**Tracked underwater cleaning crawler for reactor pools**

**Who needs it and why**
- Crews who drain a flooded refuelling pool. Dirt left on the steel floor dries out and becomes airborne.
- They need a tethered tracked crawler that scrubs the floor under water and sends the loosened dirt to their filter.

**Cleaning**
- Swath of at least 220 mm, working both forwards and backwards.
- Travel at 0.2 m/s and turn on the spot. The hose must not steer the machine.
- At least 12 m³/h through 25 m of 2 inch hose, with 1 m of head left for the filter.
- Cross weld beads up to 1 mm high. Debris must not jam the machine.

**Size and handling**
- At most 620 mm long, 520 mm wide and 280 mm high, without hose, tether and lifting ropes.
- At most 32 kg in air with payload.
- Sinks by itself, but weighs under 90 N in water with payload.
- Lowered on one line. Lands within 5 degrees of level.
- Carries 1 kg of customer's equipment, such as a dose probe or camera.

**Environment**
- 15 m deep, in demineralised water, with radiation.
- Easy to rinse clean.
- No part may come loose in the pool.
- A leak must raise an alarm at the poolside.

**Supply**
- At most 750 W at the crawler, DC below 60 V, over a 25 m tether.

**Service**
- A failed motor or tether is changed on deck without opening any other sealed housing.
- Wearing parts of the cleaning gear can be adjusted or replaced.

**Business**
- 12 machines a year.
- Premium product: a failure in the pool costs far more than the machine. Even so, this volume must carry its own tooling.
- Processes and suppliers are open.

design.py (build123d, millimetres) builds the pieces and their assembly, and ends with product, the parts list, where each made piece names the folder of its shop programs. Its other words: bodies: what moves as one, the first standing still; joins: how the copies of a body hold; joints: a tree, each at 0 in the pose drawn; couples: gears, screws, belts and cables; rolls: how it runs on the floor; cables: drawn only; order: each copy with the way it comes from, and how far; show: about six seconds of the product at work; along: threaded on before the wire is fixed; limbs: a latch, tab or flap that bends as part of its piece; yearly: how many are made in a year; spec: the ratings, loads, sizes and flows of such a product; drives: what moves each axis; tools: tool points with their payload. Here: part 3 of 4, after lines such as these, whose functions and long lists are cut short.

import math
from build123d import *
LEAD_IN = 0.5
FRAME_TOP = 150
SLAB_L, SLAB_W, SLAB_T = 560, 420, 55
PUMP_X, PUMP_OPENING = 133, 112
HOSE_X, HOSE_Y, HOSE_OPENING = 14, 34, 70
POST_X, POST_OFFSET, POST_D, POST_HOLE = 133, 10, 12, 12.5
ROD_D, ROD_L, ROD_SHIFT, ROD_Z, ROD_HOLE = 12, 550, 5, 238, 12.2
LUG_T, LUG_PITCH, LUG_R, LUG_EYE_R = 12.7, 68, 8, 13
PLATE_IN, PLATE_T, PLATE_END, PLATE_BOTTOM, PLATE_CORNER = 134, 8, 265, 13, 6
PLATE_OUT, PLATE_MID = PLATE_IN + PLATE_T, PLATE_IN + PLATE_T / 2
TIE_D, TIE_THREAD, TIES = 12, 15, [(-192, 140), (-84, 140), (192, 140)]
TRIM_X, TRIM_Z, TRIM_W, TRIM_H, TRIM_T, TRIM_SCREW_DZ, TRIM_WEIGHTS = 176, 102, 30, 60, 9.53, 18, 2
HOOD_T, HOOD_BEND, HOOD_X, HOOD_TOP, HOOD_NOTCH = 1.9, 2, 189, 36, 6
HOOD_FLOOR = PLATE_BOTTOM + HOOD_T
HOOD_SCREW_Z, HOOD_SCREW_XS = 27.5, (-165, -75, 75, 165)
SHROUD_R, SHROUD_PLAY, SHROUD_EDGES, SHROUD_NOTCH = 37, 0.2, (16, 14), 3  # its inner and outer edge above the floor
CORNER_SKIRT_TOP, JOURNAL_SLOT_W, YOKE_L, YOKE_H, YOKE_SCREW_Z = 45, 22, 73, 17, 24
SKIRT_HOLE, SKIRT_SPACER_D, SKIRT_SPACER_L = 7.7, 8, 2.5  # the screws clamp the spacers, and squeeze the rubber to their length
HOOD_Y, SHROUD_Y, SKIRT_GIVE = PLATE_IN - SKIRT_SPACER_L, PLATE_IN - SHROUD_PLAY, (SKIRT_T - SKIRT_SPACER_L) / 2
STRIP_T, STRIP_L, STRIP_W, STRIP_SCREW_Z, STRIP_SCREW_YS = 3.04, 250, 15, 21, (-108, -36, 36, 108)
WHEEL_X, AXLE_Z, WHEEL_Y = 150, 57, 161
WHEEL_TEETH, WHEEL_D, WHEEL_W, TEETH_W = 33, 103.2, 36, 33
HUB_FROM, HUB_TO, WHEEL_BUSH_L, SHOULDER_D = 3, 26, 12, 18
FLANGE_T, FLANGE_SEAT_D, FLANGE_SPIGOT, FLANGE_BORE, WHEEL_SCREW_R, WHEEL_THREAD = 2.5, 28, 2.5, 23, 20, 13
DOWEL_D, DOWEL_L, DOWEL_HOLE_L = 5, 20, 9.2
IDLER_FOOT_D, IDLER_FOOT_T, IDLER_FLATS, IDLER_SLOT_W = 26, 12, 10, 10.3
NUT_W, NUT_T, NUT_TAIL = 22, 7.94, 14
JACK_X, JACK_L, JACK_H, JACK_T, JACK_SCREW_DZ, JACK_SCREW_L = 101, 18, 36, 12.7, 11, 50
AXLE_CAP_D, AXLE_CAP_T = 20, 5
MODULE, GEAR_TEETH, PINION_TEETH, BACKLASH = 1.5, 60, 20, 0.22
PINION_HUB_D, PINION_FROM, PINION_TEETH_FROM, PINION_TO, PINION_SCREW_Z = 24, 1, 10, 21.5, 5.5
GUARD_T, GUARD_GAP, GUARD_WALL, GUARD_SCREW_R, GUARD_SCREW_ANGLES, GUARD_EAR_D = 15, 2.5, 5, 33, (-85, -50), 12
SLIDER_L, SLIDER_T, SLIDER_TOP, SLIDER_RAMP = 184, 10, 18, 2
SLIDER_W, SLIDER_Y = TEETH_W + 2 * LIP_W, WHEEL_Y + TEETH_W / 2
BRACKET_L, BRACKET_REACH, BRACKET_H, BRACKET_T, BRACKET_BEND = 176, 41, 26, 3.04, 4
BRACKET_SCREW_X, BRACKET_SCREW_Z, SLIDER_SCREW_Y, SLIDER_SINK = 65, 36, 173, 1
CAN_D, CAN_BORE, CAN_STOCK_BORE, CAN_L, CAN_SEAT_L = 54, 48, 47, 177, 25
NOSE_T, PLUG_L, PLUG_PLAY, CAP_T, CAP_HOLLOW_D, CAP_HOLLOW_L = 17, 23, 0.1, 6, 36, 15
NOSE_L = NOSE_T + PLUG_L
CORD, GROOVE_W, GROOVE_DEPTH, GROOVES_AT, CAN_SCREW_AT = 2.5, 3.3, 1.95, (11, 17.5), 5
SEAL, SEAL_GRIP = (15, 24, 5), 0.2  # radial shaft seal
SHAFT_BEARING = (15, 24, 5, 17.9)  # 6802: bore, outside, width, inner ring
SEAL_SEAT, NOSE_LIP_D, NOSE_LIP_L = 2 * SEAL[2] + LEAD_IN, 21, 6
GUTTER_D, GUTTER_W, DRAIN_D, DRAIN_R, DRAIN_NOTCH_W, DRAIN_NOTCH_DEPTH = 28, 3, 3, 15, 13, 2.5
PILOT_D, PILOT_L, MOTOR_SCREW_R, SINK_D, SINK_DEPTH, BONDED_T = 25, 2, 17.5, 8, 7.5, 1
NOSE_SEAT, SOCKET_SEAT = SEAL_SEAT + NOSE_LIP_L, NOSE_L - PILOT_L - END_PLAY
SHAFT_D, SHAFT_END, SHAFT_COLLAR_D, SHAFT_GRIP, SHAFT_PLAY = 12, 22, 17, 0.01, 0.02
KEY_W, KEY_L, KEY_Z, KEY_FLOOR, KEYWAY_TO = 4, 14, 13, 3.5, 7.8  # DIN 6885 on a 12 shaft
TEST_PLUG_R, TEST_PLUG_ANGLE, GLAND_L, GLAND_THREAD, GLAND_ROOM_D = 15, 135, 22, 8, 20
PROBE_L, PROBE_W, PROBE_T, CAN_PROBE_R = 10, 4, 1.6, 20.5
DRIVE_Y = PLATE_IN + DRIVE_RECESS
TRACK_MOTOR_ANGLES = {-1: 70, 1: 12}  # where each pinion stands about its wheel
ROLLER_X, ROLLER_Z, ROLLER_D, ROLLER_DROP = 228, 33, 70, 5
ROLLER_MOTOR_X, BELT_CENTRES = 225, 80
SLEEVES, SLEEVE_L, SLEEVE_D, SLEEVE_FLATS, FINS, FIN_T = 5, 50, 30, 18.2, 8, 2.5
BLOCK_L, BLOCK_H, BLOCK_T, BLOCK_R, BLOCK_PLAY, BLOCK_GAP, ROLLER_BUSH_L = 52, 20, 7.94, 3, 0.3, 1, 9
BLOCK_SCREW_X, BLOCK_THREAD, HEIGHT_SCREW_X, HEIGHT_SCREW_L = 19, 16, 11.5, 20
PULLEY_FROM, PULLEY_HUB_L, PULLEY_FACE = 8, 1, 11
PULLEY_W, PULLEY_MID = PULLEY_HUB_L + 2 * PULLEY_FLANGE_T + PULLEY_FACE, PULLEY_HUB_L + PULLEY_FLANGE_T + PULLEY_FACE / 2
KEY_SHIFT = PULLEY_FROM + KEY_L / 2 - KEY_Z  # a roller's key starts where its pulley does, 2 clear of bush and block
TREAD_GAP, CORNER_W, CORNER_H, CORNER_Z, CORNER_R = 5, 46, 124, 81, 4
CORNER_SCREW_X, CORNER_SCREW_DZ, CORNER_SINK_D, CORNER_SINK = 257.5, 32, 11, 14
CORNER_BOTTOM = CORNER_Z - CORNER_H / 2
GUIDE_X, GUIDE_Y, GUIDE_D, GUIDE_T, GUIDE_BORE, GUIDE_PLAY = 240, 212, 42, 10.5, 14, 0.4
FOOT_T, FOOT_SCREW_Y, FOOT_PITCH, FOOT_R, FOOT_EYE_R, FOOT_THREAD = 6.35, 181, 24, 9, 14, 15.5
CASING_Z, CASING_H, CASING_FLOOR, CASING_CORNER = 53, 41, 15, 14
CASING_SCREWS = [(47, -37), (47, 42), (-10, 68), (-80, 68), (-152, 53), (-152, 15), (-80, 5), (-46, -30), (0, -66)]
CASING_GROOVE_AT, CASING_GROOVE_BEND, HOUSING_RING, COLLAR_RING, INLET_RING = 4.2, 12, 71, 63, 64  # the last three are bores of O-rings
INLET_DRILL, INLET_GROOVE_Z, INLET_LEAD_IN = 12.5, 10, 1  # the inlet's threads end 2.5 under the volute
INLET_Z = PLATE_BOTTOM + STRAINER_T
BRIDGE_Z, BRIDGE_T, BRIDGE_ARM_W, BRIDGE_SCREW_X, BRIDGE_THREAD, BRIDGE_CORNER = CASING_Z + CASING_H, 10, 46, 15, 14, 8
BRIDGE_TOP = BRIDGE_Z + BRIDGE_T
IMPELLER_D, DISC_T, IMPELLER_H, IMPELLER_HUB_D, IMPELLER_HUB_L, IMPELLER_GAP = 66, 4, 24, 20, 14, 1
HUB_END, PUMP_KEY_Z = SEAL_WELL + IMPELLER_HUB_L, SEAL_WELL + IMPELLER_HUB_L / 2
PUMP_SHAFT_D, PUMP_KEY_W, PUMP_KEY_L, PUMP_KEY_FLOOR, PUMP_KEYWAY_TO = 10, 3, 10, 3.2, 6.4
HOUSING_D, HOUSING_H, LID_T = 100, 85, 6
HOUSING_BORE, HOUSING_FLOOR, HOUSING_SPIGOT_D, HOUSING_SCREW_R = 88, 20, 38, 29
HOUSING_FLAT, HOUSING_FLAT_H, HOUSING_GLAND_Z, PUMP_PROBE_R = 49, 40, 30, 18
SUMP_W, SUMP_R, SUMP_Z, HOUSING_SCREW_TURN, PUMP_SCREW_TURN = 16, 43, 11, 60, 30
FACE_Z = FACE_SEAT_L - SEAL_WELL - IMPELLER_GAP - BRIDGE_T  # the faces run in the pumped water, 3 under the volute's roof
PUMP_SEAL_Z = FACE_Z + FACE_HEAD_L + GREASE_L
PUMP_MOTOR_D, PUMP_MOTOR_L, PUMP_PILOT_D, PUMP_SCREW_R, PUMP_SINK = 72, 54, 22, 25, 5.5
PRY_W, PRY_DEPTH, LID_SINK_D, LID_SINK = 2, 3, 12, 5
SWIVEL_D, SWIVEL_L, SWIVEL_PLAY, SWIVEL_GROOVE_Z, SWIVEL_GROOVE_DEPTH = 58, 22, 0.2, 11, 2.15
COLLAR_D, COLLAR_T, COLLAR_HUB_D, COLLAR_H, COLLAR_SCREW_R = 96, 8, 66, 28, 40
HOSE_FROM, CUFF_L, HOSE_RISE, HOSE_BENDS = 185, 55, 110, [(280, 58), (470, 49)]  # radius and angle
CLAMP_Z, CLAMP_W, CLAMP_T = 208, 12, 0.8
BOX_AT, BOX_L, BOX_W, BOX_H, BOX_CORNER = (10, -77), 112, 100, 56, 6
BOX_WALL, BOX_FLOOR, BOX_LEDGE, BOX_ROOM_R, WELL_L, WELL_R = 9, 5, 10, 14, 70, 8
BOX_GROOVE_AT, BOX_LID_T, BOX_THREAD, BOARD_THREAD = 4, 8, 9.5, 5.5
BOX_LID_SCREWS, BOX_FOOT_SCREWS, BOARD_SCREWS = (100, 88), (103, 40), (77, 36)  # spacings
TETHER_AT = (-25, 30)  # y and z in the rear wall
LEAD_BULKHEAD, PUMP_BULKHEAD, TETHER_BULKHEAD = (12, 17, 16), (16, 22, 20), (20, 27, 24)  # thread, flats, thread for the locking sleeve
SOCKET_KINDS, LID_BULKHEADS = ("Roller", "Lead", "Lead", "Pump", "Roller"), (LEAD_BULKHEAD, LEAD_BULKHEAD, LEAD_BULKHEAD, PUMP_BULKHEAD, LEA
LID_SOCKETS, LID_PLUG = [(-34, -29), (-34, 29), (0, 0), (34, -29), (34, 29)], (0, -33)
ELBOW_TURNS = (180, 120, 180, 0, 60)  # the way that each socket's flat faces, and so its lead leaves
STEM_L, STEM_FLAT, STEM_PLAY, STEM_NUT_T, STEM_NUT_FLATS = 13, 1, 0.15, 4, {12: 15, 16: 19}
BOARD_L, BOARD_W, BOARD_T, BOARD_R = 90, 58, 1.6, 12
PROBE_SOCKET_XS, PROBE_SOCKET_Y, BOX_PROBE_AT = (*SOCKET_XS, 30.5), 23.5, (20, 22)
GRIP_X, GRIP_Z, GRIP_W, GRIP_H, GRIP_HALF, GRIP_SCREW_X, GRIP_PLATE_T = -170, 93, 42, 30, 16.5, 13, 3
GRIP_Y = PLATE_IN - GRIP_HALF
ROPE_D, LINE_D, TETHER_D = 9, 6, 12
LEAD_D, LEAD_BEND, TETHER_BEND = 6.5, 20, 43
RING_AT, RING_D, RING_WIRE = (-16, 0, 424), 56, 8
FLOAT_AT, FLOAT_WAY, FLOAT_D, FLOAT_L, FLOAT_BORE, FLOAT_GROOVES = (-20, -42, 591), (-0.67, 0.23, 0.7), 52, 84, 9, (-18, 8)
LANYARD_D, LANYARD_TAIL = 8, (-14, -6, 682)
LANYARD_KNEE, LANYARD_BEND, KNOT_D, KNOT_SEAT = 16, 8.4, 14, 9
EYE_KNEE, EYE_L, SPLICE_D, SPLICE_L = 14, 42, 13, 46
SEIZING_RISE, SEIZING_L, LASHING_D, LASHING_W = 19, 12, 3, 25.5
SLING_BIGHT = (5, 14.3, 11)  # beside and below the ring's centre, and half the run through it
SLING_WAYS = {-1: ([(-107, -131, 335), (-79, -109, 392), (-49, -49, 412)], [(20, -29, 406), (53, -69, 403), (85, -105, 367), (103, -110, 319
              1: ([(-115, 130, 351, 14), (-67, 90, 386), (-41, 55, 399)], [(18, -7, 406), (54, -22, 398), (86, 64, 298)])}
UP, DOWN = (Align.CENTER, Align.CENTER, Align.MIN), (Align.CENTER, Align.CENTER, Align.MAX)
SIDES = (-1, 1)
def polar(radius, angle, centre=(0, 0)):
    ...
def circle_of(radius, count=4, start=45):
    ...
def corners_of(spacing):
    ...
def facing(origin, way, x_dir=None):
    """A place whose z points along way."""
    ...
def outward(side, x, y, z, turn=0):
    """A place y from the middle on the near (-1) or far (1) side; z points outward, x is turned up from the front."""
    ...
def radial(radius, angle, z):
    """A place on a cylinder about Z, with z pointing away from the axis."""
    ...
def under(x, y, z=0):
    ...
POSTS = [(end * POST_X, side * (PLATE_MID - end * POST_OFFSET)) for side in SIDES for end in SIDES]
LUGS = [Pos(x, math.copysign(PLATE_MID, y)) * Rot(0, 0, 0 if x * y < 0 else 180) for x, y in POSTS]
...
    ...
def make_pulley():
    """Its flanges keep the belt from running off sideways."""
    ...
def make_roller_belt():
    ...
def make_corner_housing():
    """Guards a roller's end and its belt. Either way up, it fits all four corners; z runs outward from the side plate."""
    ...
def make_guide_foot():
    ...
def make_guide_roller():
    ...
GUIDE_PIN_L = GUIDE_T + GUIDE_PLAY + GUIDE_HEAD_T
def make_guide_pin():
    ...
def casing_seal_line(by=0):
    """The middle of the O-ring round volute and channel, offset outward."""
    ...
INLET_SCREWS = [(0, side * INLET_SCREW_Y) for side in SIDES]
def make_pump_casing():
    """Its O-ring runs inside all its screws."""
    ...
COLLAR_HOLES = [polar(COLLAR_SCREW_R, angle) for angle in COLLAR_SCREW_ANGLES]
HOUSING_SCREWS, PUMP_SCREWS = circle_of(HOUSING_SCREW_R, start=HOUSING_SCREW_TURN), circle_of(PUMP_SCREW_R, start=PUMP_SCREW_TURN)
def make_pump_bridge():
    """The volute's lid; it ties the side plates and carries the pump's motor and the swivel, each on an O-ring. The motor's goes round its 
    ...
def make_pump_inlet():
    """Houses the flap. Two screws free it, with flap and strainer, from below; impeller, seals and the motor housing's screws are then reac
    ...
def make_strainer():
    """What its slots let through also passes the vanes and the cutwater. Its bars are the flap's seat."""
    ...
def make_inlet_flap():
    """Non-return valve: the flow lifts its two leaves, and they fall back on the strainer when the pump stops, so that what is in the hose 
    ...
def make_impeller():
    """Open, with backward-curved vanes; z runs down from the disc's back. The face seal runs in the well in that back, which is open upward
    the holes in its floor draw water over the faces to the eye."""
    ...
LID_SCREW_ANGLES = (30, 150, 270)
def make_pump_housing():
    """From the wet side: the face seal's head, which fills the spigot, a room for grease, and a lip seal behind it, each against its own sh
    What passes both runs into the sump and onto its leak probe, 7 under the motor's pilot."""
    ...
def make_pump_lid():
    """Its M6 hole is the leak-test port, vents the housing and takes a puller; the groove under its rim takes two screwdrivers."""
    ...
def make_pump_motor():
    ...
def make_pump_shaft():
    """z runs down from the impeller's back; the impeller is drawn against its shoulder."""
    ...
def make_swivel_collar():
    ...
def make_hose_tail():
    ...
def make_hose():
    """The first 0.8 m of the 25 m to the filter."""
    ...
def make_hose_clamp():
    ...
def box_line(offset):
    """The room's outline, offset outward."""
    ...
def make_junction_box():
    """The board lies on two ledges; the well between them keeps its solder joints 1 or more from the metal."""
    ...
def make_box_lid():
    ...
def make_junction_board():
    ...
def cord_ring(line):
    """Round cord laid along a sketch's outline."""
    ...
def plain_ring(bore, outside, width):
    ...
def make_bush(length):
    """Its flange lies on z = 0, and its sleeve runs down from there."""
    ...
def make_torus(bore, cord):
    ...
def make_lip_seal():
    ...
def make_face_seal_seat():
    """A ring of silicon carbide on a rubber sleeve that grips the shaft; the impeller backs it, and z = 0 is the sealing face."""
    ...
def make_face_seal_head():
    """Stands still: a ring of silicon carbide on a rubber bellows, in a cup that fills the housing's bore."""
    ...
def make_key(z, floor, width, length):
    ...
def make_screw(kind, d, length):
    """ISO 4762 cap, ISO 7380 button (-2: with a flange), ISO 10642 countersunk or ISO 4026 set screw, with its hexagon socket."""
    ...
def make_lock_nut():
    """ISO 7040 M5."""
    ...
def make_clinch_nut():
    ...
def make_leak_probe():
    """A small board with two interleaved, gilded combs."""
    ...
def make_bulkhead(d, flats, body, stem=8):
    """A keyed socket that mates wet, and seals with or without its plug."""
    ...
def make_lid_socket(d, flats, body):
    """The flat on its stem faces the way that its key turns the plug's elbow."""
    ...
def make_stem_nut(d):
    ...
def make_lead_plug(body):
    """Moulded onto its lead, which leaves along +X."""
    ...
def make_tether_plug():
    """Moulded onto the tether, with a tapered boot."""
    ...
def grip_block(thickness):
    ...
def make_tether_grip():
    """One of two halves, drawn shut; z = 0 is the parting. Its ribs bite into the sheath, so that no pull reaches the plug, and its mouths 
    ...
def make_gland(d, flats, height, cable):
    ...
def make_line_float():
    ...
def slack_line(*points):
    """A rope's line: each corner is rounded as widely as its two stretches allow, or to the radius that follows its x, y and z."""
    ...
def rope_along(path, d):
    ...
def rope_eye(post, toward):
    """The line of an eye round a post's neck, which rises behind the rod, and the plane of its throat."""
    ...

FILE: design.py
def sling_lines(side):
    """The lines of a sling's two eyes and of the rope between them, and the planes of its throats."""
    rear, front = SLING_WAYS[side]
    bight = Vector(RING_AT) + Vector(0, side * SLING_BIGHT[0], -SLING_BIGHT[1])
    run = Vector(SLING_BIGHT[2], 0, 0)
    eyes, throats = zip(*map(rope_eye, [at for at in POSTS if at[1] * side > 0], (rear[0], front[-1])))
    ends = [throat.offset(SPLICE_D).origin for throat in throats]
    return (*eyes, slack_line(ends[0], *rear, bight - run, bight + run, *front, ends[1])), throats


def make_sling(side):
    """Built where it hangs: one rope makes two legs, with its middle through the ring and a spliced eye round a post's neck at each end."""
    lines, throats = sling_lines(side)
    strands = [rope_along(path, ROPE_D) for path in lines]
    with BuildPart() as rope:
        for throat in throats:
            with BuildSketch(throat):
                Ellipse(ROPE_D + 1.2, SPLICE_D / 2)
            for rise, d in ((SPLICE_D, SPLICE_D), (SPLICE_L, SPLICE_D - 2)):
                with BuildSketch(throat.offset(rise)):
                    Circle(d / 2)
            loft(ruled=True)
        add(strands)
    return rope.part


def make_bridle_lashing():
    x, y = (RING_WIRE + LASHING_D) / 2, LASHING_W / 2
    top, bottom = (ROPE_D + LASHING_D) / 2 - SLING_BIGHT[1], -math.sqrt(((RING_D + LASHING_D) / 2) ** 2 - y**2)
    corners = [(x, 0.5, top), (x, y, top), (x, y, bottom), (-x, y, bottom), (-x, y, top), (-x, -y, top), (-x, -y, bottom), (x, -y, bottom), (x, -y, top), (x, -0.5, top)]
    with BuildLine() as turn:
        FilletPolyline(*[Vector(RING_AT) + Vector(at) for at in corners], radius=x - 0.1)
    return rope_along(turn.wire(), LASHING_D)


def make_float_lanyard():
    """Built where it floats: through the ring and seized above it, then through the float between two stopper knots."""
    along = lambda run: Vector(FLOAT_AT) + Vector(FLOAT_WAY).normalized() * run
    bight = lambda way, rise: Vector(RING_AT) + Vector(way * (LANYARD_BEND + 0.2), -6, 14.3 + rise)
    knot = FLOAT_L / 2 - KNOT_SEAT + math.sqrt(KNOT_D**2 - FLOAT_BORE**2) / 2
    with BuildPart() as rope:
        with BuildLine() as path:
            FilletPolyline(LANYARD_TAIL, bight(-1, 40), bight(-1, 0), bight(1, 0), bight(1, 40), along(-FLOAT_L / 2 - LANYARD_KNEE), along(knot), radius=LANYARD_BEND)
        with BuildSketch(Plane(origin=path.wire() @ 0, z_dir=path.wire() % 0)):
            Circle(LANYARD_D / 2)
        sweep()
        with Locations(along(-knot), along(knot)):
            Sphere(KNOT_D / 2)
        with BuildSketch(Plane(origin=bight(0, SEIZING_RISE))):
            SlotCenterToCenter(2 * LANYARD_BEND + 0.4, LANYARD_D + 2)
        extrude(amount=SEIZING_L)
    return rope.part


# ================================================================ where the copies stand
TOOTH_ANGLE = 360 / WHEEL_TEETH
WHEEL_TURNS = {-1: 9 * TOOTH_ANGLE - 90, 1: 8 * TOOTH_ANGLE - 90}  # a tooth gap at the bottom of each wheel
BELT_TURNS = {end: 90 + end * math.degrees(math.asin((ROLLER_X - ROLLER_MOTOR_X) / BELT_CENTRES)) for end in SIDES}
PINION_TURNS = {side: angle + 180 + 180 / PINION_TEETH + (angle - WHEEL_TURNS[-1]) * GEAR_TEETH / PINION_TEETH for side, angle in TRACK_MOTOR_ANGLES.items()}

# Drive units 1 to 4: near track, far track, rear roller, front roller. Wheels and corners 1 to 4: near rear, far rear, near front, far front.
DRIVE_UNITS = [(side, *TRACK_MOTORS[side], PINION_TURNS[side]) for side in SIDES] + [(-end, *ROLLER_MOTORS[-end], BELT_TURNS[end]) for end in SIDES]
CORNERS = [(end, side) for end in SIDES for side in SIDES]
drives = [outward(side, x, DRIVE_Y, z, 90 - 90 * side) for side, x, z, _ in DRIVE_UNITS]
shafts = [outward(side, x, DRIVE_Y, z, turn) for side, x, z, turn in DRIVE_UNITS]
caps = [at * Pos(0, 0, -NOSE_T - CAN_L) for at in drives]
wheels = [outward(side, end * WHEEL_X, WHEEL_Y, AXLE_Z, WHEEL_TURNS[end]) for end, side in CORNERS]
axles = [outward(side, end * WHEEL_X, PLATE_OUT, AXLE_Z) for end, side in CORNERS]
rollers = [outward(-end, end * ROLLER_X, 0, ROLLER_Z, BELT_TURNS[end]) for end in SIDES]
blocks = [outward(side, end * ROLLER_X, PLATE_IN, ROLLER_Z, 90 - 90 * side) for end, side in CORNERS]
roller_ends = [at * Pos(0, 0, DRIVE_Y) for at in rollers]
pulleys = [at * Pos(0, 0, PULLEY_FROM) for at in shafts[2:] + roller_ends]
feet = [Pos(end * GUIDE_X, side * FOOT_SCREW_Y, CORNER_BOTTOM - FOOT_T) * Rot(0, 0, 90 - 90 * side) for end, side in CORNERS]
guides = [Pos(end * GUIDE_X, side * GUIDE_Y, CORNER_BOTTOM) for end, side in CORNERS]
posts = [Pos(x, y, FRAME_TOP) * Rot(0, 0, -math.copysign(TOE, y)) for x, y in POSTS]
lugs = [Pos(0, 0, FRAME_TOP) * at for at in LUGS]
nuts = [at * Pos(0, 0, -PLATE_T - NUT_T) for at in axles[2:]]
jacks = [outward(side, JACK_X, PLATE_OUT, AXLE_Z) for side in SIDES]
guards = [outward(side, x, PLATE_OUT, z, TRACK_MOTOR_ANGLES[side]) for side, (x, z) in TRACK_MOTORS.items()]
corner_seats = [outward(side, x, PLATE_OUT + CORNER_W - CORNER_SINK, z) for side in SIDES for x, z in CORNER_SCREWS]
end_skirts = [facing((end * (ROLLER_X + SHROUD_R + HOOD_T), 0, STRIP_SCREW_Z), (end, 0, 0), (0, end, 0)) for end in SIDES]
corner_skirts = [outward(side, end * ROLLER_X, HOOD_Y, YOKE_SCREW_Z, 90 + 90 * side) for end, side in CORNERS]
housing_at = Pos(PUMP_X, 0, BRIDGE_TOP)
lid_at = housing_at * Pos(0, 0, HOUSING_H)
impeller_at = under(PUMP_X, 0, BRIDGE_Z - IMPELLER_GAP)
swivel_at = Pos(HOSE_X, HOSE_Y, BRIDGE_TOP)
box_at = Pos(*BOX_AT, HOOD_FLOOR)
box_top = box_at * Pos(0, 0, BOX_H + BOX_LID_T)
lid_sockets = [box_top * Pos(*at) * Rot(0, 0, turn) for at, turn in zip(LID_SOCKETS, ELBOW_TURNS)]
sockets = {kind: [at for at, its in zip(lid_sockets, SOCKET_KINDS) if its == kind] for kind in SOCKET_KINDS}
tether_socket = box_at * facing((-BOX_L / 2, *TETHER_AT), (-1, 0, 0), (0, 1, 0))
grip_plate = facing((GRIP_X, GRIP_Y - GRIP_HALF, GRIP_Z), (0, -1, 0), (1, 0, 0))
# Leak probes: under each drive's gland, in the pump's sump, in the junction box's well, and under each drive's drain
probes = [*[at * Pos(0, CAN_PROBE_R, PLUG_L) for at in caps], housing_at * Pos(0, -PUMP_PROBE_R, SUMP_Z), box_at * Pos(*BOX_PROBE_AT, BOX_FLOOR),
          *[at * under(0, CAN_PROBE_R, DRAIN_NOTCH_DEPTH - NOSE_L) for at in drives]]
motor_seals = [at * Pos(x, y, -SINK_DEPTH) for at in drives for x, y in circle_of(MOTOR_SCREW_R)]
pump_seals = [housing_at * under(x, y, PUMP_SINK) for x, y in PUMP_SCREWS]
plug_seals = [at * under(*polar(TEST_PLUG_R, TEST_PLUG_ANGLE), -CAP_T) for at in caps] + [box_top * Pos(*LID_PLUG)]
lifted = lambda places, z: [at * Pos(0, 0, z) for at in places]
WASHER_T = {4: 1, 5: 1, 6: 1.6, 8: 4}  # ISO 7093, ISO 7089 twice, DIN 6340

PLACES = {
    "Buoyancy slab": [Pos(0, 0, FRAME_TOP)],
    "Lifting post": posts,
    "Post washer": lifted(posts[1::2], SLAB_T),  # at the front; the payload bracket does their work at the rear
    "Payload bracket": [Pos(-POST_X, 0, FRAME_TOP + SLAB_T)],
    "Rod": [Pos(0, side * PLATE_MID, ROD_Z) * Rot(0, 0, -side * TOE) * Rot(0, 90, 0) * Pos(0, 0, ROD_SHIFT) for side in SIDES],
    "Rod set screw": lifted(posts, POST_TOP),
    "Post lug": lugs,
    "Lug screw": [at * Pos(end * LUG_PITCH / 2, 0, LUG_T) for at in lugs for end in SIDES],
    "Near side plate": [Pos()],
    "Far side plate": [Pos()],
    "Cross tie": [outward(1, x, 0, z) for x, z in TIES],
    "Tie screw": [outward(side, x, PLATE_OUT, z) for side in SIDES for x, z in TIES],
    "Trim weight": [outward(-1, TRIM_X, PLATE_IN - k * TRIM_T, TRIM_Z) for k in range(1, TRIM_WEIGHTS + 1)],
    "Trim screw": [outward(-1, x, PLATE_IN - TRIM_WEIGHTS * TRIM_T, z) * under(0, 0) for x, z in TRIM_SCREWS],
    "Suction hood": [Pos()],
    "Roller shroud": [Pos(end * ROLLER_X, 0, ROLLER_Z) * Rot(0, 0, 90 - 90 * end) for end in SIDES],
    "Shroud nut": [outward(side, x, PLATE_IN - HOOD_T, z) * under(0, 0) for x, z in SHROUD_SCREWS for side in SIDES],
    "Shroud screw": [outward(side, x, PLATE_OUT, z) for x, z in SHROUD_SCREWS for side in SIDES],
    "Side skirt": [facing((0, side * (HOOD_Y - SKIRT_GIVE), HOOD_SCREW_Z), (0, side, 0), (-side, 0, 0)) for side in SIDES],
    "End skirt": lifted(end_skirts, -SKIRT_GIVE),
    "Corner skirt": lifted(corner_skirts, -SKIRT_GIVE),
    "Skirt yoke": lifted(corner_skirts, -STRIP_T),
    "Yoke screw": [at * Pos(x, 0, PLATE_OUT - HOOD_Y) for at in corner_skirts for x in YOKE_SCREW_XS],
    "Skirt spacer": [*[outward(side, x, HOOD_Y, z) for side in SIDES for x, z in HOOD_SCREWS], *[at * Pos(y, 0) for at in end_skirts for y in STRIP_SCREW_YS],
                     *[at * Pos(x, 0) for at in corner_skirts for x in YOKE_SCREW_XS]],
    "Skirt strip": lifted(end_skirts, SKIRT_SPACER_L),
    "Strip nut": [at * under(y, 0, -HOOD_T) for at in end_skirts for y in STRIP_SCREW_YS],

    "Strip screw": [at * Pos(y, 0, SKIRT_SPACER_L + STRIP_T) for at in end_skirts for y in STRIP_SCREW_YS],
    "Hood nut": [outward(side, x, HOOD_Y - HOOD_T, z) * under(0, 0) for side in SIDES for x, z in HOOD_SCREWS],
    "Hood screw": [outward(side, x, PLATE_OUT, z) for side in SIDES for x, z in HOOD_SCREWS],
    "Track wheel": wheels,
    "Wheel flange": wheels,
    "Track gear": lifted(wheels[:2], -FLANGE_T),
    "Gear dowel": [at * Pos(x, y, -(FLANGE_T + DOWEL_L) / 2) for at in wheels[:2] for x, y in DOWELS],
    "Gear screw": [at * under(x, y, -FLANGE_T - GEAR_L) for at in wheels[:2] for x, y in circle_of(WHEEL_SCREW_R)],
    "Flange screw": [at * under(x, y, -FLANGE_T) for at in wheels[2:] for x, y in circle_of(WHEEL_SCREW_R)],
    "Wheel bush": [at * face for at in wheels for face in (under(0, 0, HUB_FROM), Pos(0, 0, HUB_TO))],
    "Wheel axle": axles[:2],
    "Axle washer": [at * under(0, 0, -PLATE_T) for at in axles[:2]],
    "Axle bolt": [at * under(0, 0, -PLATE_T - WASHER_T[8]) for at in axles[:2]],
    "Idler axle": axles[2:],
    "Idler nut": nuts,
    "Nut tail screw": [at * Pos(-NUT_TAIL, 0, NUT_T) for at in nuts],
    "Jack block": jacks,
    "Jack block screw": [outward(side, x, PLATE_OUT + JACK_T, z) for side in SIDES for x, z in JACK_SCREWS],
    "Jack screw": [facing((WHEEL_X - IDLER_FOOT_D / 2 - JACK_SCREW_L, side * (PLATE_OUT + JACK_T / 2), AXLE_Z), (-1, 0, 0)) for side in SIDES],
    "Axle cap": lifted(axles, AXLE_END),
    "Axle cap screw": lifted(axles[:2], AXLE_END + AXLE_CAP_T),
    "Idler screw": lifted(axles[2:], AXLE_END + AXLE_CAP_T),
    "Track": [outward(-1, 0, -side * (WHEEL_Y + TEETH_W / 2), AXLE_Z) for side in SIDES],
    "Track slider": [Pos(0, 0, SLIDER_TOP) * Rot(0, 0, 90 - 90 * side) * Pos(0, SLIDER_Y, 0) for side in SIDES],
    "Slider bracket": [Pos(0, side * PLATE_OUT, SLIDER_TOP) * Rot(0, 0, 90 - 90 * side) for side in SIDES],
    "Slider screw": [under(end * BRACKET_SCREW_X, side * SLIDER_SCREW_Y, SLIDER_TOP - SLIDER_T + SLIDER_SINK) for side in SIDES for end in SIDES],
    "Slider nut": [Pos(end * BRACKET_SCREW_X, side * SLIDER_SCREW_Y, SLIDER_TOP + BRACKET_T) for side in SIDES for end in SIDES],
    "Bracket screw": [outward(side, x, PLATE_OUT + BRACKET_T, z) for side in SIDES for x, z in BRACKET_SCREWS],
    "Drive nose": drives,
    "Drive can": lifted(drives, -NOSE_T),
    "Drive cap": caps,
    "Output shaft": shafts,
    "Track gearmotor": lifted(drives[:2], -NOSE_L),
    "Track gearmotor shaft": lifted(shafts[:2], -NOSE_L),
    "Roller gearmotor": lifted(drives[2:], -NOSE_L),
    "Roller gearmotor shaft": lifted(shafts[2:], -NOSE_L),
    "Nose bearing outer": lifted(drives, -NOSE_SEAT - SHAFT_BEARING[2]),
    "Nose bearing inner": lifted(drives, -NOSE_SEAT - SHAFT_BEARING[2]),
    "Socket bearing outer": lifted(drives, -SOCKET_SEAT),
    "Socket bearing inner": lifted(drives, -SOCKET_SEAT),
    "Lip seal": [at * Pos(0, 0, row * SEAL[2] - SEAL_SEAT) for at in drives for row in (1, 2)] + [housing_at * under(0, 0, PUMP_SEAL_Z)],
    "Leak probe": probes,
    "Can O-ring": [nose * Pos(0, 0, z) for nose in drives for at in GROOVES_AT for z in (-NOSE_T - at, at - NOSE_T - CAN_L)],
    "Bonded seal": motor_seals + pump_seals + plug_seals,
    "Gearmotor screw": lifted(motor_seals, BONDED_T),
    "Test plug": lifted(plug_seals, BONDED_T),
    "Can screw": [at * radial(CAN_D / 2, angle, z) for at in drives for z in (-NOSE_T - CAN_SCREW_AT, CAN_SCREW_AT - NOSE_T - CAN_L) for angle in CAN_SCREW_ANGLES],
    "Drive screw": [outward(side, x, PLATE_OUT, z) for side in SIDES for x, z in MOUNT_SCREWS[side]],
    "Slide screw": [outward(-end, x, PLATE_OUT, z) for end in SIDES for x, z in SLIDE_SCREWS[-end]],
    "Lead gland": [at * under(0, 0, -CAP_T) for at in caps] + [housing_at * radial(HOUSING_FLAT, 270, HOUSING_GLAND_Z)],
    "Key": shafts + lifted(roller_ends, KEY_SHIFT),
    "Pinion": shafts[:2],
    "Pinion guard": guards,
    "Guard screw": [at * Pos(*polar(GUARD_SCREW_R, angle), GUARD_T) for at in guards for angle in GUARD_SCREW_ANGLES],
    "Motor pulley": pulleys[:2],
    "Roller pulley": pulleys[2:],
    "Hub set screw": [at * radial(SHAFT_D / 2 + 6, 90, PINION_SCREW_Z) for at in shafts[:2]] + [at * radial(SHAFT_D / 2 + 6, 90, PULLEY_MID) for at in pulleys],
    "Roller belt": [at * Pos(BELT_CENTRES / 2, 0, PULLEY_FROM + PULLEY_MID) for at in roller_ends],
    "Roller core": rollers,
    "Roller sleeve": [at * Pos(0, 0, (k - (SLEEVES - 1) / 2) * SLEEVE_L) for at in rollers for k in range(SLEEVES)],
    "Roller block": blocks,
    "Roller bush": [at * under(0, 0) for at in blocks],
    "Block screw": [at * seat for at in blocks for seat in block_holes(BLOCK_SCREW_X)],
    "Height screw": [at * seat * Pos(0, 0, HEIGHT_SCREW_L - BLOCK_H - BLOCK_GAP) for at in blocks for seat in block_holes(HEIGHT_SCREW_X)],
    "Corner housing": [outward(side, 0, PLATE_OUT, CORNER_Z, 90 - 90 * end) for end, side in CORNERS],
    "Corner washer": corner_seats,
    "Corner screw": lifted(corner_seats, WASHER_T[5]),
    "Guide foot": feet,
    "Foot screw": [at * under(end * FOOT_PITCH / 2, 0) for at in feet for end in SIDES],
    "Guide roller": lifted(guides, GUIDE_PLAY / 4),
    "Guide pin": guides,
    "Guide screw": lifted(guides, GUIDE_PIN_L),
    "Pump casing": [Pos(PUMP_X, 0, CASING_Z)],
    "Casing O-ring": [Pos(PUMP_X, 0, BRIDGE_Z - GROOVE_DEPTH / 2)],
    "Casing screw": [under(PUMP_X + x, y, CASING_Z) for x, y in CASING_SCREWS],
    "Pump bridge": [Pos(PUMP_X, 0, BRIDGE_Z)],
    "Bridge screw": [outward(side, x, PLATE_OUT, z) for side in SIDES for x, z in BRIDGE_SCREWS],
    "Pump inlet": [Pos(PUMP_X, 0, INLET_Z)],
    "Inlet O-ring": [Pos(PUMP_X, 0, CASING_Z + INLET_GROOVE_Z)],
    "Inlet flap": [Pos(PUMP_X, 0, INLET_Z)],
    "Strainer": [Pos(PUMP_X, 0, PLATE_BOTTOM)],
    "Inlet screw": [under(PUMP_X + x, y, PLATE_BOTTOM) for x, y in INLET_SCREWS],
    "Roof screw": [under(x, y, PLATE_BOTTOM) for x, y in BOX_SCREWS],
    "Face seal seat": lifted([housing_at], FACE_Z),
    "Face seal head": lifted([housing_at], FACE_Z),
    "Impeller": [impeller_at],
    "Impeller key": [impeller_at],
    "Impeller washer": lifted([impeller_at], HUB_END),
    "Impeller screw": lifted([impeller_at], HUB_END + WASHER_T[4]),
    "Pump motor": lifted([housing_at], HOUSING_FLOOR),
    "Pump motor shaft": [impeller_at],
    "Pump motor screw": lifted(pump_seals, BONDED_T),
    "Pump housing": [housing_at],
    "Housing O-ring": lifted([housing_at], -GROOVE_DEPTH / 2),
    "Housing screw": [under(PUMP_X + x, y, BRIDGE_Z) for x, y in HOUSING_SCREWS],
    "Pump lid": [lid_at],
    "Lid O-ring": [lid_at * Pos(0, 0, -at) for at in GROOVES_AT],
    "Pump lid screw": [lid_at * radial(HOUSING_D / 2, angle, -CAN_SCREW_AT) for angle in LID_SCREW_ANGLES],
    "Pump plug seal": lifted([lid_at], LID_T - LID_SINK),
    "Pump test plug": lifted([lid_at], LID_T - LID_SINK + BONDED_T),
    "Swivel collar": [swivel_at],
    "Collar O-ring": lifted([swivel_at], -GROOVE_DEPTH / 2),
    "Collar washer": [swivel_at * Pos(x, y, COLLAR_T) for x, y in COLLAR_HOLES],
    "Collar screw": [swivel_at * Pos(x, y, COLLAR_T + WASHER_T[6]) for x, y in COLLAR_HOLES],
    "Hose tail": lifted([swivel_at], SWIVEL_PLAY),
    "Swivel O-ring": lifted([swivel_at], SWIVEL_PLAY + SWIVEL_GROOVE_Z),
    "Hose": [Pos(HOSE_X, HOSE_Y, HOSE_FROM)],
    "Hose clamp": [Pos(HOSE_X, HOSE_Y, CLAMP_Z)],
    "Junction box": [box_at],
    "Box O-ring": lifted([box_at], BOX_H - GROOVE_DEPTH / 2),
    "Box lid": lifted([box_at], BOX_H),
    "Box lid screw": [box_top * Pos(*at) for at in corners_of(BOX_LID_SCREWS)],
    "Junction board": lifted([box_at], BOX_LEDGE),
    "Board screw": [box_at * Pos(x, y, BOX_LEDGE + BOARD_T) for x, y in corners_of(BOARD_SCREWS)],
    **{f"{kind} {half}": places for kind, places in sockets.items() for half in ("socket", "plug")},
    "Socket nut": lifted(sockets["Lead"] + sockets["Roller"], -BOX_LID_T - STEM_NUT_T),
    "Pump socket nut": lifted(sockets["Pump"], -BOX_LID_T - STEM_NUT_T),
    "Tether socket": [tether_socket],
    "Tether plug": [tether_socket],
    "Tether grip": [facing((GRIP_X, GRIP_Y, GRIP_Z), (0, -side, 0), (1, 0, 0)) for side in SIDES],
    "Grip plate": [grip_plate],
    "Grip screw": [grip_plate * Pos(end * GRIP_SCREW_X, 0, GRIP_PLATE_T) for end in SIDES],
    "Bridle ring": [facing(RING_AT, (1, 0, 0))],
    "Line float": [facing(FLOAT_AT, FLOAT_WAY)],
    "Float lanyard": [Pos()],
    "Near sling": [Pos()],
    "Far sling": [Pos()],
    "Bridle lashing": [Pos()],
}

# All screws are A4-70 and go in with a medium thread locker, in acetal with one that is safe for plastics.
SCREWS = {
    "Rod set screw": ("ISO4026", 5, 5), "Lug screw": ("ISO10642", 4, 25), "Tie screw": ("ISO7380", 6, 20), "Strip screw": ("ISO7380", 4, 10),
    "Hood screw": ("ISO10642", 4, 16), "Shroud screw": ("ISO7380", 4, 12), "Gear screw": ("ISO7380-2", 4, 25), "Flange screw": ("ISO7380-2", 4, 12),
    "Axle bolt": ("ISO4762", 8, 20), "Axle cap screw": ("ISO10642", 6, 16), "Idler screw": ("ISO10642", 6, 70), "Nut tail screw": ("ISO4762", 6, 8),
    "Jack screw": ("ISO4762", 6, JACK_SCREW_L), "Jack block screw": ("ISO7380", 5, 20), "Slider screw": ("ISO10642", 5, 20), "Bracket screw": ("ISO7380", 5, 10),
    "Gearmotor screw": ("ISO4762", 4, 40), "Test plug": ("ISO4762", 4, 8), "Can screw": ("ISO7380", 3, 8), "Drive screw": ("ISO10642", 4, 16), "Slide screw": ("ISO7380-2", 4, 16),
    "Hub set screw": ("ISO4026", 4, 6), "Corner screw": ("ISO4762", 5, 40), "Foot screw": ("ISO10642", 5, 20), "Guide screw": ("ISO10642", 6, 20),
    "Casing screw": ("ISO7380-2", 4, 50), "Bridge screw": ("ISO7380", 5, 20), "Roof screw": ("ISO7380", 4, 10), "Inlet screw": ("ISO10642", 5, 50), "Impeller screw": ("ISO4762", 4, 10),
    "Pump motor screw": ("ISO4762", 4, 25), "Housing screw": ("ISO10642", 4, 20), "Pump lid screw": ("ISO7380", 3, 12), "Pump test plug": ("ISO7380", 6, 10),
    "Collar screw": ("ISO4762", 6, 18), "Box lid screw": ("ISO4762", 4, 16), "Board screw": ("ISO4762", 3, 6), "Grip screw": ("ISO4762", 6, 45),
    "Guard screw": ("ISO7380-2", 4, 20), "Block screw": ("ISO4762", 4, 35), "Height screw": ("ISO4026", 4, HEIGHT_SCREW_L), "Trim screw": ("ISO4762", 5, 25),
    "Yoke screw": ("ISO10642", 4, 14),
}


def placed(name, piece):
    return [at * piece for at in PLACES[name]]


def screws(name):
    return placed(name, make_screw(*SCREWS[name]))


def make_dowel():
    with BuildPart() as pin:
        Cylinder(DOWEL_D / 2, DOWEL_L, align=UP)
        chamfer(pin.edges().filter_by(GeomType.CIRCLE), LEAD_IN)
    return pin.part


def bearing_ring(outer):
    bore, outside, width, inner = SHAFT_BEARING
    inside, outside = (inner + 0.6, outside) if outer else (bore, inner)
    with BuildPart() as ring:
        revolve(half_section((inside / 2, 0, 0.3), (outside / 2, 0, 0.3), (outside / 2, width, 0.3), (inside / 2, width, 0.3)), Axis.Z)
    return ring.part


if __name__ == "__main__":
    assembly = Compound(children=[
        *placed("Buoyancy slab", make_buoyancy_slab()),  # Buoyancy slab
        *placed("Lifting post", make_lifting_post()),  # Lifting post
        *placed("Post washer", make_post_washer()),  # Post washer
        *placed("Payload bracket", make_payload_bracket()),  # Payload bracket
        *placed("Rod", make_rod()),  # Rod
        *screws("Rod set screw"),  # Rod set screw
        *placed("Post lug", make_post_lug()),  # Post lug
        *screws("Lug screw"),  # Lug screw
        *placed("Near side plate", make_near_side_plate()),  # Near side plate
        *placed("Far side plate", make_far_side_plate()),  # Far side plate
        *placed("Cross tie", make_cross_tie()),  # Cross tie
        *screws("Tie screw"),  # Tie screw
        *placed("Trim weight", make_trim_weight()),  # Trim weight
        *screws("Trim screw"),  # Trim screw
        *placed("Suction hood", make_suction_hood()),  # Suction hood
        *placed("Roller shroud", make_roller_shroud()),  # Roller shroud
        *placed("Shroud nut", make_clinch_nut()),  # Shroud nut
        *screws("Shroud screw"),  # Shroud screw
        *placed("Side skirt", make_side_skirt()),  # Side skirt
        *placed("End skirt", make_end_skirt()),  # End skirt
        *placed("Corner skirt", make_corner_skirt()),  # Corner skirt
        *placed("Skirt yoke", make_skirt_yoke()),  # Skirt yoke
        *screws("Yoke screw"),  # Yoke screw
        *placed("Skirt spacer", plain_ring(4.3, SKIRT_SPACER_D, SKIRT_SPACER_L)),  # Skirt spacer
        *placed("Skirt strip", make_skirt_strip()),  # Skirt strip
        *placed("Strip nut", make_clinch_nut()),  # Strip nut
        *screws("Strip screw"),  # Strip screw
        *placed("Hood nut", make_clinch_nut()),  # Hood nut
        *screws("Hood screw"),  # Hood screw
        *placed("Track wheel", make_track_wheel()),  # Track wheel
        *placed("Wheel flange", make_wheel_flange()),  # Wheel flange
        *placed("Track gear", make_track_gear()),  # Track gear
        *placed("Gear dowel", make_dowel()),  # Gear dowel
        *screws("Gear screw"),  # Gear screw
        *screws("Flange screw"),  # Flange screw
        *placed("Wheel bush", make_bush(WHEEL_BUSH_L)),  # Wheel bush
        *placed("Wheel axle", make_wheel_axle()),  # Wheel axle
        *placed("Axle washer", plain_ring(8.4, 23, WASHER_T[8])),  # Axle washer
        *screws("Axle bolt"),  # Axle bolt
        *placed("Idler axle", make_idler_axle()),  # Idler axle
        *placed("Idler nut", make_idler_nut()),  # Idler nut
        *screws("Nut tail screw"),  # Nut tail screw
        *placed("Jack block", make_jack_block()),  # Jack block
        *screws("Jack block screw"),  # Jack block screw
        *screws("Jack screw"),  # Jack screw
        *placed("Axle cap", make_axle_cap()),  # Axle cap
        *screws("Axle cap screw"),  # Axle cap screw
        *screws("Idler screw"),  # Idler screw
        *placed("Track", make_track()),  # Track
        *placed("Track slider", make_track_slider()),  # Track slider
        *placed("Slider bracket", make_slider_bracket()),  # Slider bracket
        *screws("Slider screw"),  # Slider screw
        *placed("Slider nut", make_lock_nut()),  # Slider nut
        *screws("Bracket screw"),  # Bracket screw
        *placed("Drive nose", make_drive_nose()),  # Drive nose
        *placed("Drive can", make_drive_can()),  # Drive can
        *placed("Drive cap", make_drive_cap()),  # Drive cap
        *placed("Output shaft", make_output_shaft()),  # Output shaft
        *placed("Track gearmotor", make_gearmotor()),  # Track gearmotor
        *placed("Track gearmotor shaft", make_gearmotor_shaft()),  # Track gearmotor shaft
        *placed("Roller gearmotor", make_gearmotor()),  # Roller gearmotor
        *placed("Roller gearmotor shaft", make_gearmotor_shaft()),  # Roller gearmotor shaft
        *placed("Nose bearing outer", bearing_ring(True)),  # Nose bearing outer
        *placed("Nose bearing inner", bearing_ring(False)),  # Nose bearing inner
        *placed("Socket bearing outer", bearing_ring(True)),  # Socket bearing outer
        *placed("Socket bearing inner", bearing_ring(False)),  # Socket bearing inner
        *placed("Lip seal", make_lip_seal()),  # Lip seal
        *placed("Leak probe", make_leak_probe()),  # Leak probe
        *placed("Can O-ring", make_torus(44, CORD)),  # Can O-ring
        *placed("Bonded seal", plain_ring(4.1, 7.2, BONDED_T)),  # Bonded seal
        *screws("Gearmotor screw"),  # Gearmotor screw
        *screws("Test plug"),  # Test plug
        *screws("Can screw"),  # Can screw
        *screws("Drive screw"),  # Drive screw
        *screws("Slide screw"),  # Slide screw
        *placed("Lead gland", make_gland(12, 15, GLAND_L, LEAD_D + 0.2)),  # Lead gland
        *placed("Key", make_key(KEY_Z, KEY_FLOOR, KEY_W, KEY_L)),  # Key
        *placed("Pinion", make_pinion()),  # Pinion
        *placed("Pinion guard", make_pinion_guard()),  # Pinion guard
        *screws("Guard screw"),  # Guard screw
        *placed("Motor pulley", make_pulley()),  # Motor pulley
        *placed("Roller pulley", make_pulley()),  # Roller pulley
        *screws("Hub set screw"),  # Hub set screw
        *placed("Roller belt", make_roller_belt()),  # Roller belt
        *placed("Roller core", make_roller_core()),  # Roller core
        *placed("Roller sleeve", make_roller_sleeve()),  # Roller sleeve
        *placed("Roller block", make_roller_block()),  # Roller block
        *placed("Roller bush", make_bush(ROLLER_BUSH_L)),  # Roller bush
        *screws("Block screw"),  # Block screw
        *screws("Height screw"),  # Height screw
        *placed("Corner housing", make_corner_housing()),  # Corner housing
        *placed("Corner washer", plain_ring(5.3, 10, WASHER_T[5])),  # Corner washer
        *screws("Corner screw"),  # Corner screw
        *placed("Guide foot", make_guide_foot()),  # Guide foot
        *screws("Foot screw"),  # Foot screw
        *placed("Guide roller", make_guide_roller()),  # Guide roller
        *placed("Guide pin", make_guide_pin()),  # Guide pin
        *screws("Guide screw"),  # Guide screw
        *placed("Pump casing", make_pump_casing()),  # Pump casing
        *placed("Casing O-ring", cord_ring(casing_seal_line())),  # Casing O-ring
        *screws("Casing screw"),  # Casing screw
        *placed("Pump bridge", make_pump_bridge()),  # Pump bridge
        *screws("Bridge screw"),  # Bridge screw
        *placed("Pump inlet", make_pump_inlet()),  # Pump inlet
        *placed("Inlet O-ring", make_torus(INLET_RING, CORD)),  # Inlet O-ring
        *placed("Inlet flap", make_inlet_flap()),  # Inlet flap
        *placed("Strainer", make_strainer()),  # Strainer
        *screws("Inlet screw"),  # Inlet screw
        *screws("Roof screw"),  # Roof screw
        *placed("Face seal seat", make_face_seal_seat()),  # Face seal seat
        *placed("Face seal head", make_face_seal_head()),  # Face seal head
        *placed("Impeller", make_impeller()),  # Impeller
        *placed("Impeller key", make_key(PUMP_KEY_Z, PUMP_KEY_FLOOR, PUMP_KEY_W, PUMP_KEY_L)),  # Impeller key
        *placed("Impeller washer", plain_ring(4.3, 12, WASHER_T[4])),  # Impeller washer
        *screws("Impeller screw"),  # Impeller screw
        *placed("Pump motor", make_pump_motor()),  # Pump motor
        *placed("Pump motor shaft", make_pump_shaft()),  # Pump motor shaft
        *screws("Pump motor screw"),  # Pump motor screw
        *placed("Pump housing", make_pump_housing()),  # Pump housing
        *placed("Housing O-ring", make_torus(HOUSING_RING, CORD)),  # Housing O-ring
        *screws("Housing screw"),  # Housing screw
        *placed("Pump lid", make_pump_lid()),  # Pump lid
        *placed("Lid O-ring", make_torus(84, CORD)),  # Lid O-ring
        *screws("Pump lid screw"),  # Pump lid screw
        *placed("Pump plug seal", plain_ring(6.1, 10, BONDED_T)),  # Pump plug seal
        *screws("Pump test plug"),  # Pump test plug
        *placed("Swivel collar", make_swivel_collar()),  # Swivel collar
        *placed("Collar O-ring", make_torus(COLLAR_RING, CORD)),  # Collar O-ring
        *placed("Collar washer", plain_ring(6.4, 12, WASHER_T[6])),  # Collar washer
        *screws("Collar screw"),  # Collar screw
        *placed("Hose tail", make_hose_tail()),  # Hose tail
        *placed("Swivel O-ring", make_torus(53, CORD)),  # Swivel O-ring
        *placed("Hose", make_hose()),  # Hose
        *placed("Hose clamp", make_hose_clamp()),  # Hose clamp
        *placed("Junction box", make_junction_box()),  # Junction box
        *placed("Box O-ring", cord_ring(RectangleRounded(*box_line(BOX_GROOVE_AT)))),  # Box O-ring
        *placed("Box lid", make_box_lid()),  # Box lid
        *screws("Box lid screw"),  # Box lid screw
        *placed("Junction board", make_junction_board()),  # Junction board
        *screws("Board screw"),  # Board screw
        *placed("Lead socket", make_lid_socket(*LEAD_BULKHEAD)),  # Lead socket
        *placed("Lead plug", make_lead_plug(LEAD_BULKHEAD[2])),  # Lead plug
        *placed("Roller socket", make_lid_socket(*LEAD_BULKHEAD)),  # Roller socket
        *placed("Roller plug", make_lead_plug(LEAD_BULKHEAD[2])),  # Roller plug
        *placed("Socket nut", make_stem_nut(LEAD_BULKHEAD[0])),  # Socket nut
        *placed("Pump socket", make_lid_socket(*PUMP_BULKHEAD)),  # Pump socket
        *placed("Pump plug", make_lead_plug(PUMP_BULKHEAD[2])),  # Pump plug
        *placed("Pump socket nut", make_stem_nut(PUMP_BULKHEAD[0])),  # Pump socket nut
        *placed("Tether socket", make_bulkhead(*TETHER_BULKHEAD)),  # Tether socket
        *placed("Tether plug", make_tether_plug()),  # Tether plug
        *placed("Tether grip", make_tether_grip()),  # Tether grip
        *placed("Grip plate", grip_block(GRIP_PLATE_T)),  # Grip plate
        *screws("Grip screw"),  # Grip screw
        *placed("Bridle ring", make_torus(RING_D - 2 * RING_WIRE, RING_WIRE)),  # Bridle ring
        *placed("Line float", make_line_float()),  # Line float
        *placed("Float lanyard", make_float_lanyard()),  # Float lanyard
        *placed("Near sling", make_sling(-1)),  # Near sling
        *placed("Far sling", make_sling(1)),  # Far sling
        *placed("Bridle lashing", make_bridle_lashing()),  # Bridle lashing
    ])


# ================================================================ the product
def named(name, *numbers):
    """Those copies of a piece, or all of them."""
    return [f"{name}-{k}" for k in numbers or range(1, len(PLACES[name]) + 1)]


def share(name, unit, each):
    """The copies that belong to that unit, counted from 1."""
    return named(name, *range((unit - 1) * each + 1, unit * each + 1))


def spot(place, x=0, y=0, z=0):
    return [round(v, 3) for v in (place * Pos(x, y, z)).position]


def way_of(place):
    return [round(v, 6) for v in Plane(place).z_dir]


def put(copies, way=None, travel=60):
    return {"put": copies, **({"from": list(way), "travel": travel} if way else {})}


def led(copies, *moves):
    """Its way in is those moves, counted from its place outward."""
    return {"put": copies, "path": [list(move) for move in moves]}


def driven(name, numbers, travel=50):
    """Each goes in along its own axis; those that point the same way go in one step."""
    ways = {}
    for k in numbers:
        ways.setdefault(tuple(v + 0.0 for v in way_of(PLACES[name][k - 1])), []).append(k)
    return [put(named(name, *some), way, travel) for way, some in ways.items()]


def stretched(copies):
    return {"put": copies, "in_place": "opened"}


def built_aside(name, steps, way, travel):
    return [{"group": name, "steps": steps}, put(["@" + name], way, travel)]


span = lambda first, count: range(first, first + count)
every = lambda name: span(1, len(PLACES[name]))
ABOVE, BELOW = (0, 0, 1), (0, 0, -1)
GEARMOTORS = [(f"{kind} gearmotor-{k}", f"{kind} gearmotor shaft-{k}") for kind in ("Track", "Roller") for k in (1, 2)]
x_way = lambda place: [round(v, 6) for v in Plane(place).x_dir]

def drive_steps(k):
    out, back = (0, DRIVE_UNITS[k - 1][0], 0), (0, -DRIVE_UNITS[k - 1][0], 0)
    rings = share("Can O-ring", k, 4)
    shaft = [put(named("Output shaft", k)), *[put(named(f"{name} bearing outer", k) + named(f"{name} bearing inner", k), way) for name, way in (("Nose", out), ("Socket", back))]]
    cap = [put(named("Drive cap", k)), stretched(rings[1::2]), put(named("Leak probe", k), out), put(named("Lead gland", k), back), put(named("Bonded seal", 20 + k), back), *driven("Test plug", [k])]
    steps = [put(named("Drive nose", k)), *built_aside(f"shaft {k}", shaft, back, 80), *[put([seal], out) for seal in share("Lip seal", k, 2)], stretched(rings[::2]),
             put(named("Leak probe", 6 + k), back), put(list(GEARMOTORS[k - 1]), back), put(share("Bonded seal", k, 4), out), *driven("Gearmotor screw", span(4 * k - 3, 4)),
             put(named("Drive can", k), back, 190), *built_aside(f"cap {k}", cap, back, 60), *driven("Can screw", span(4 * k - 3, 4)), put(named("Key", k), x_way(shafts[k - 1]), 20)]
    if k <= 2:
        steps += [put(named("Pinion", k), out), *driven("Hub set screw", [k])]
    return [*built_aside(f"drive {k}", steps, back, 60), *(driven("Drive screw", span(4 * k - 3, 4)) if k <= 2 else driven("Slide screw", span(4 * k - 11, 4)))]


def plate_steps(side):
    n, out, back = SIDES.index(side) + 1, (0, side, 0), (0, -side, 0)
    return [put(named("Near side plate" if side < 0 else "Far side plate")), put(named("Wheel axle", n), out), put(named("Axle washer", n), back), *driven("Axle bolt", [n]),
            put(named("Jack block", n), out), *driven("Jack block screw", span(2 * n - 1, 2)),
            *[step for k, unit in enumerate(DRIVE_UNITS, 1) if unit[0] == side for step in drive_steps(k)], put(named("Pinion guard", n), out), *driven("Guard screw", span(2 * n - 1, 2))]


def shroud_steps(k):
    out, back = (SIDES[k - 1], 0, 0), (-SIDES[k - 1], 0, 0)
    steps = [put(named("Roller shroud", k)), *driven("Shroud nut", span(4 * k - 3, 4), 20), put(share("Strip nut", k, 4), back, 20), put(named("End skirt", k), out),
             put(named("Skirt spacer", *span(5 + 4 * k, 4)), out), put(named("Skirt strip", k), out), *driven("Strip screw", span(4 * k - 3, 4), 30)]
    return [*built_aside(f"shroud {k}", steps, out, 120), *driven("Shroud screw", span(4 * k - 3, 4), 30)]


def block_steps(k):
    out, back = (0, CORNERS[k - 1][1], 0), (0, -CORNERS[k - 1][1], 0)
    return built_aside(f"block {k}", [put(named("Roller block", k)), put(named("Roller bush", k), back), *driven("Height screw", span(2 * k - 1, 2))], out, 60)


def roller_steps(k):
    driven_end, idle_end = (0, -SIDES[k - 1], 0), (0, SIDES[k - 1], 0)
    steps = [put(named("Roller core", k)), *[put([sleeve], idle_end, 320) for sleeve in reversed(share("Roller sleeve", k, SLEEVES))], *block_steps(2 * k - 1), *block_steps(2 * k),
             put(named("Key", 4 + k), x_way(roller_ends[k - 1]), 20), put(named("Roller pulley", k), driven_end), *driven("Hub set screw", [4 + k], 20)]
    return [put(named("Motor pulley", k), driven_end), *driven("Hub set screw", [2 + k], 20), *built_aside(f"roller {k}", steps, BELOW, 120), *driven("Block screw", span(4 * k - 3, 4))]


def corner_skirt_steps(k):
    steps = [put(named("Corner skirt", k)), put(share("Skirt spacer", 8 + k, 2), (0, CORNERS[k - 1][1], 0)), put(named("Skirt yoke", k), (0, -CORNERS[k - 1][1], 0))]
    return [*built_aside(f"corner skirt {k}", steps, BELOW, 60), *driven("Yoke screw", span(2 * k - 1, 2), 30)]


def wheel_steps(k):
    out, back = (0, CORNERS[k - 1][1], 0), (0, -CORNERS[k - 1][1], 0)
    steps = [put(named("Track wheel", k)), put(named("Wheel bush", 2 * k - 1), back), put(named("Wheel bush", 2 * k), out), put(named("Wheel flange", k), back)]
    if k <= 2:
        steps += [put(share("Gear dowel", k, 2), back), put(named("Track gear", k), back), *driven("Gear screw", span(4 * k - 3, 4))]
        return [*built_aside(f"wheel {k}", steps, out, 80), put(named("Axle cap", k), out), *driven("Axle cap screw", [k])]
    n = k - 2
    nut = {"group": f"idler nut {n}", "steps": [put(named("Idler nut", n)), *driven("Nut tail screw", [n])]}
    return [nut, led([f"@idler nut {n}"], (0, 30 * back[1], 0), (-54, 0, 0), (0, 0, 150)), put(named("Idler axle", n), out),
            *built_aside(f"wheel {k}", steps + driven("Flange screw", span(4 * n - 3, 4)), out, 80), put(named("Axle cap", k), out), *driven("Idler screw", [n], 80), *driven("Jack screw", [n], 60)]


def corner_steps(k):
    steps = [put(named("Corner housing", k)), put(named("Guide foot", k), BELOW), *driven("Foot screw", span(2 * k - 1, 2)),
             put(named("Guide roller", k), ABOVE, 140), put(named("Guide pin", k), ABOVE, 140), *driven("Guide screw", [k], 140)]
    return built_aside(f"corner {k}", steps, (0, CORNERS[k - 1][1], 0), 80)


def slider_steps(k):
    steps = [put(named("Slider bracket", k)), put(named("Track slider", k), BELOW), *driven("Slider screw", span(2 * k - 1, 2)), *driven("Slider nut", span(2 * k - 1, 2))]
    return [*built_aside(f"slider {k}", steps, (0, SIDES[k - 1], 0), 80), *driven("Bracket screw", span(2 * k - 1, 2))]


box_lid_steps = [put(named("Box lid")), *[put(named(f"{kind} socket"), ABOVE) for kind in sockets], put(named("Socket nut") + named("Pump socket nut"), BELOW),
                 put(named("Bonded seal", 25), ABOVE), *driven("Test plug", [5])]
box_steps = [put(named("Junction box")), *driven("Tether socket", [1]), put(named("Leak probe", 6), ABOVE, 80), put(named("Junction board"), ABOVE), *driven("Board screw", every("Board screw")),
             put(named("Box O-ring"), ABOVE), *built_aside("box lid", box_lid_steps, ABOVE, 40), *driven("Box lid screw", every("Box lid screw"))]
inlet_steps = [put(named("Pump inlet")), stretched(named("Inlet O-ring")), put(named("Inlet flap"), BELOW), put(named("Strainer"), BELOW)]
pump_lid_steps = [put(named("Pump lid")), stretched(named("Lid O-ring"))]
pump_motor_steps = [put(named("Pump housing")), put(named("Leak probe", 5), ABOVE, 100), put(named("Pump motor") + named("Pump motor shaft"), ABOVE, 130), put(share("Bonded seal", 5, 4), BELOW),
                    *driven("Pump motor screw", every("Pump motor screw")), put(named("Lip seal", 9), BELOW), put(named("Face seal seat") + named("Face seal head"), BELOW), *driven("Lead gland", [5]),
                    *built_aside("pump lid", pump_lid_steps, ABOVE, 60), *driven("Pump lid screw", every("Pump lid screw")), put(named("Pump plug seal"), ABOVE), *driven("Pump test plug", [1])]
pump_steps = [put(named("Pump bridge")), put(named("Housing O-ring") + named("Collar O-ring"), ABOVE), *built_aside("pump motor", pump_motor_steps, ABOVE, 60), *driven("Housing screw", every("Housing screw")),
              put(named("Impeller key"), (1, 0, 0), 20), put(named("Impeller"), BELOW), put(named("Impeller washer"), BELOW), *driven("Impeller screw", [1]),
              *built_aside("casing", [put(named("Pump casing")), put(named("Casing O-ring"), ABOVE)], BELOW, 60), *driven("Casing screw", every("Casing screw")),
              *built_aside("swivel", [put(named("Hose tail")), stretched(named("Swivel O-ring")), put(named("Swivel collar"), ABOVE, 140)], ABOVE, 100),
              put(named("Collar washer"), ABOVE), *driven("Collar screw", every("Collar screw"))]

hood_steps = [put(named("Suction hood")), *driven("Hood nut", every("Hood nut"), 20)]
grip_steps = [*[put([copy], (0, -1, 0)) for copy in named("Tether grip") + named("Grip plate")], *driven("Grip screw", every("Grip screw"))]
trim_steps = [*[put([copy], (0, 1, 0)) for copy in named("Trim weight")], *driven("Trim screw", every("Trim screw"))]

order = [
    *plate_steps(1), *grip_steps,
    put(named("Side skirt", 2), (0, -1, 0), 300), put(share("Skirt spacer", 2, 4), (0, -1, 0)), *built_aside("hood", hood_steps, BELOW, 60), *driven("Hood screw", span(5, 4)),
    *built_aside("pump", pump_steps, ABOVE, 140), *driven("Bridge screw", span(3, 2)),
    put(named("Side skirt", 1), (0, -1, 0)), put(share("Skirt spacer", 1, 4), (0, -1, 0)),
    *built_aside("near side", plate_steps(-1) + trim_steps, (0, -1, 0), 260), *driven("Bridge screw", span(1, 2)), *driven("Hood screw", span(1, 4)),
    *built_aside("junction box", box_steps, ABOVE, 160), *driven("Roof screw", every("Roof screw")), *[put(named(f"{kind} plug"), ABOVE, 80) for kind in sockets],
    led(named("Tether plug"), (-30, 0, 0), (0, 0, 15), (-85, 0, 0), (0, 0, 150)),
    put(named("Cross tie"), ABOVE), *driven("Tie screw", every("Tie screw")),
    *built_aside("inlet", inlet_steps, BELOW, 80), *driven("Inlet screw", every("Inlet screw"), 70),
    *shroud_steps(1), *shroud_steps(2), *roller_steps(1), *roller_steps(2), *[step for k in every("Corner skirt") for step in corner_skirt_steps(k)],
    {"put": named("Roller belt"), "in_place": "wound"},  # walked over its pulleys' flanges with the drive slid down, which is then raised until the belt is taut
    *slider_steps(1), *slider_steps(2), *[step for k in every("Track wheel") for step in wheel_steps(k)],
    {"put": named("Track"), "in_place": "wound"},  # lifted over the rims with the idlers slid back, then jacked to 115 N a run
    *[step for k in every("Corner housing") for step in corner_steps(k)], *driven("Corner washer", every("Corner washer")), *driven("Corner screw", every("Corner screw")),
    put(named("Post lug"), ABOVE), *driven("Lug screw", every("Lug screw")),
    put(named("Buoyancy slab"), ABOVE, 120), put(named("Post washer"), ABOVE), put(named("Payload bracket"), ABOVE), put(named("Lifting post"), ABOVE, 100),
    *built_aside("hose", [put(named("Hose")), put(named("Hose clamp"), BELOW)], ABOVE, 80),
    put(named("Bridle ring"), (0, -1, 0), 100),
    *[{"put": named(name), "in_place": "tied"} for name in ("Near sling", "Far sling")],  # rove through the ring, their eyes dropped over the posts
    {"put": named("Bridle lashing"), "in_place": "tied"},
    *driven("Rod", every("Rod"), 600), *driven("Rod set screw", every("Rod set screw")),
    put(named("Line float"), FLOAT_WAY, 100), {"put": named("Float lanyard"), "in_place": "tied"},
]


def wheel_body(k):
    return named("Track wheel", k) + named("Wheel flange", k) + share("Wheel bush", k, 2) + (named("Track gear", k) + share("Gear dowel", k, 2) + share("Gear screw", k, 4) if k <= 2 else share("Flange screw", k - 2, 4))


def shaft_body(k):
    wheel = named("Pinion", k) if k <= 2 else named("Motor pulley", k - 2)
    return [GEARMOTORS[k - 1][1], *wheel, *[f"{name}-{k}" for name in ("Output shaft", "Nose bearing inner", "Socket bearing inner", "Key", "Hub set screw")]]


def roller_body(k):
    return [*named("Roller core", k), *share("Roller sleeve", k, SLEEVES), *named("Key", 4 + k), *named("Roller pulley", k), *named("Hub set screw", 4 + k)]


WHEEL_NAMES = ("near track", "far track", "near idler", "far idler")
SHAFT_NAMES = ("near pinion", "far pinion", "rear roller motor", "front roller motor")
ROLLER_NAMES = ("rear roller", "front roller")
GUIDE_NAMES = ("near rear guide", "far rear guide", "near front guide", "far front guide")
LEAF_NAMES = ("rear leaf", "front leaf")
ACROSS = [0, 1, 0]
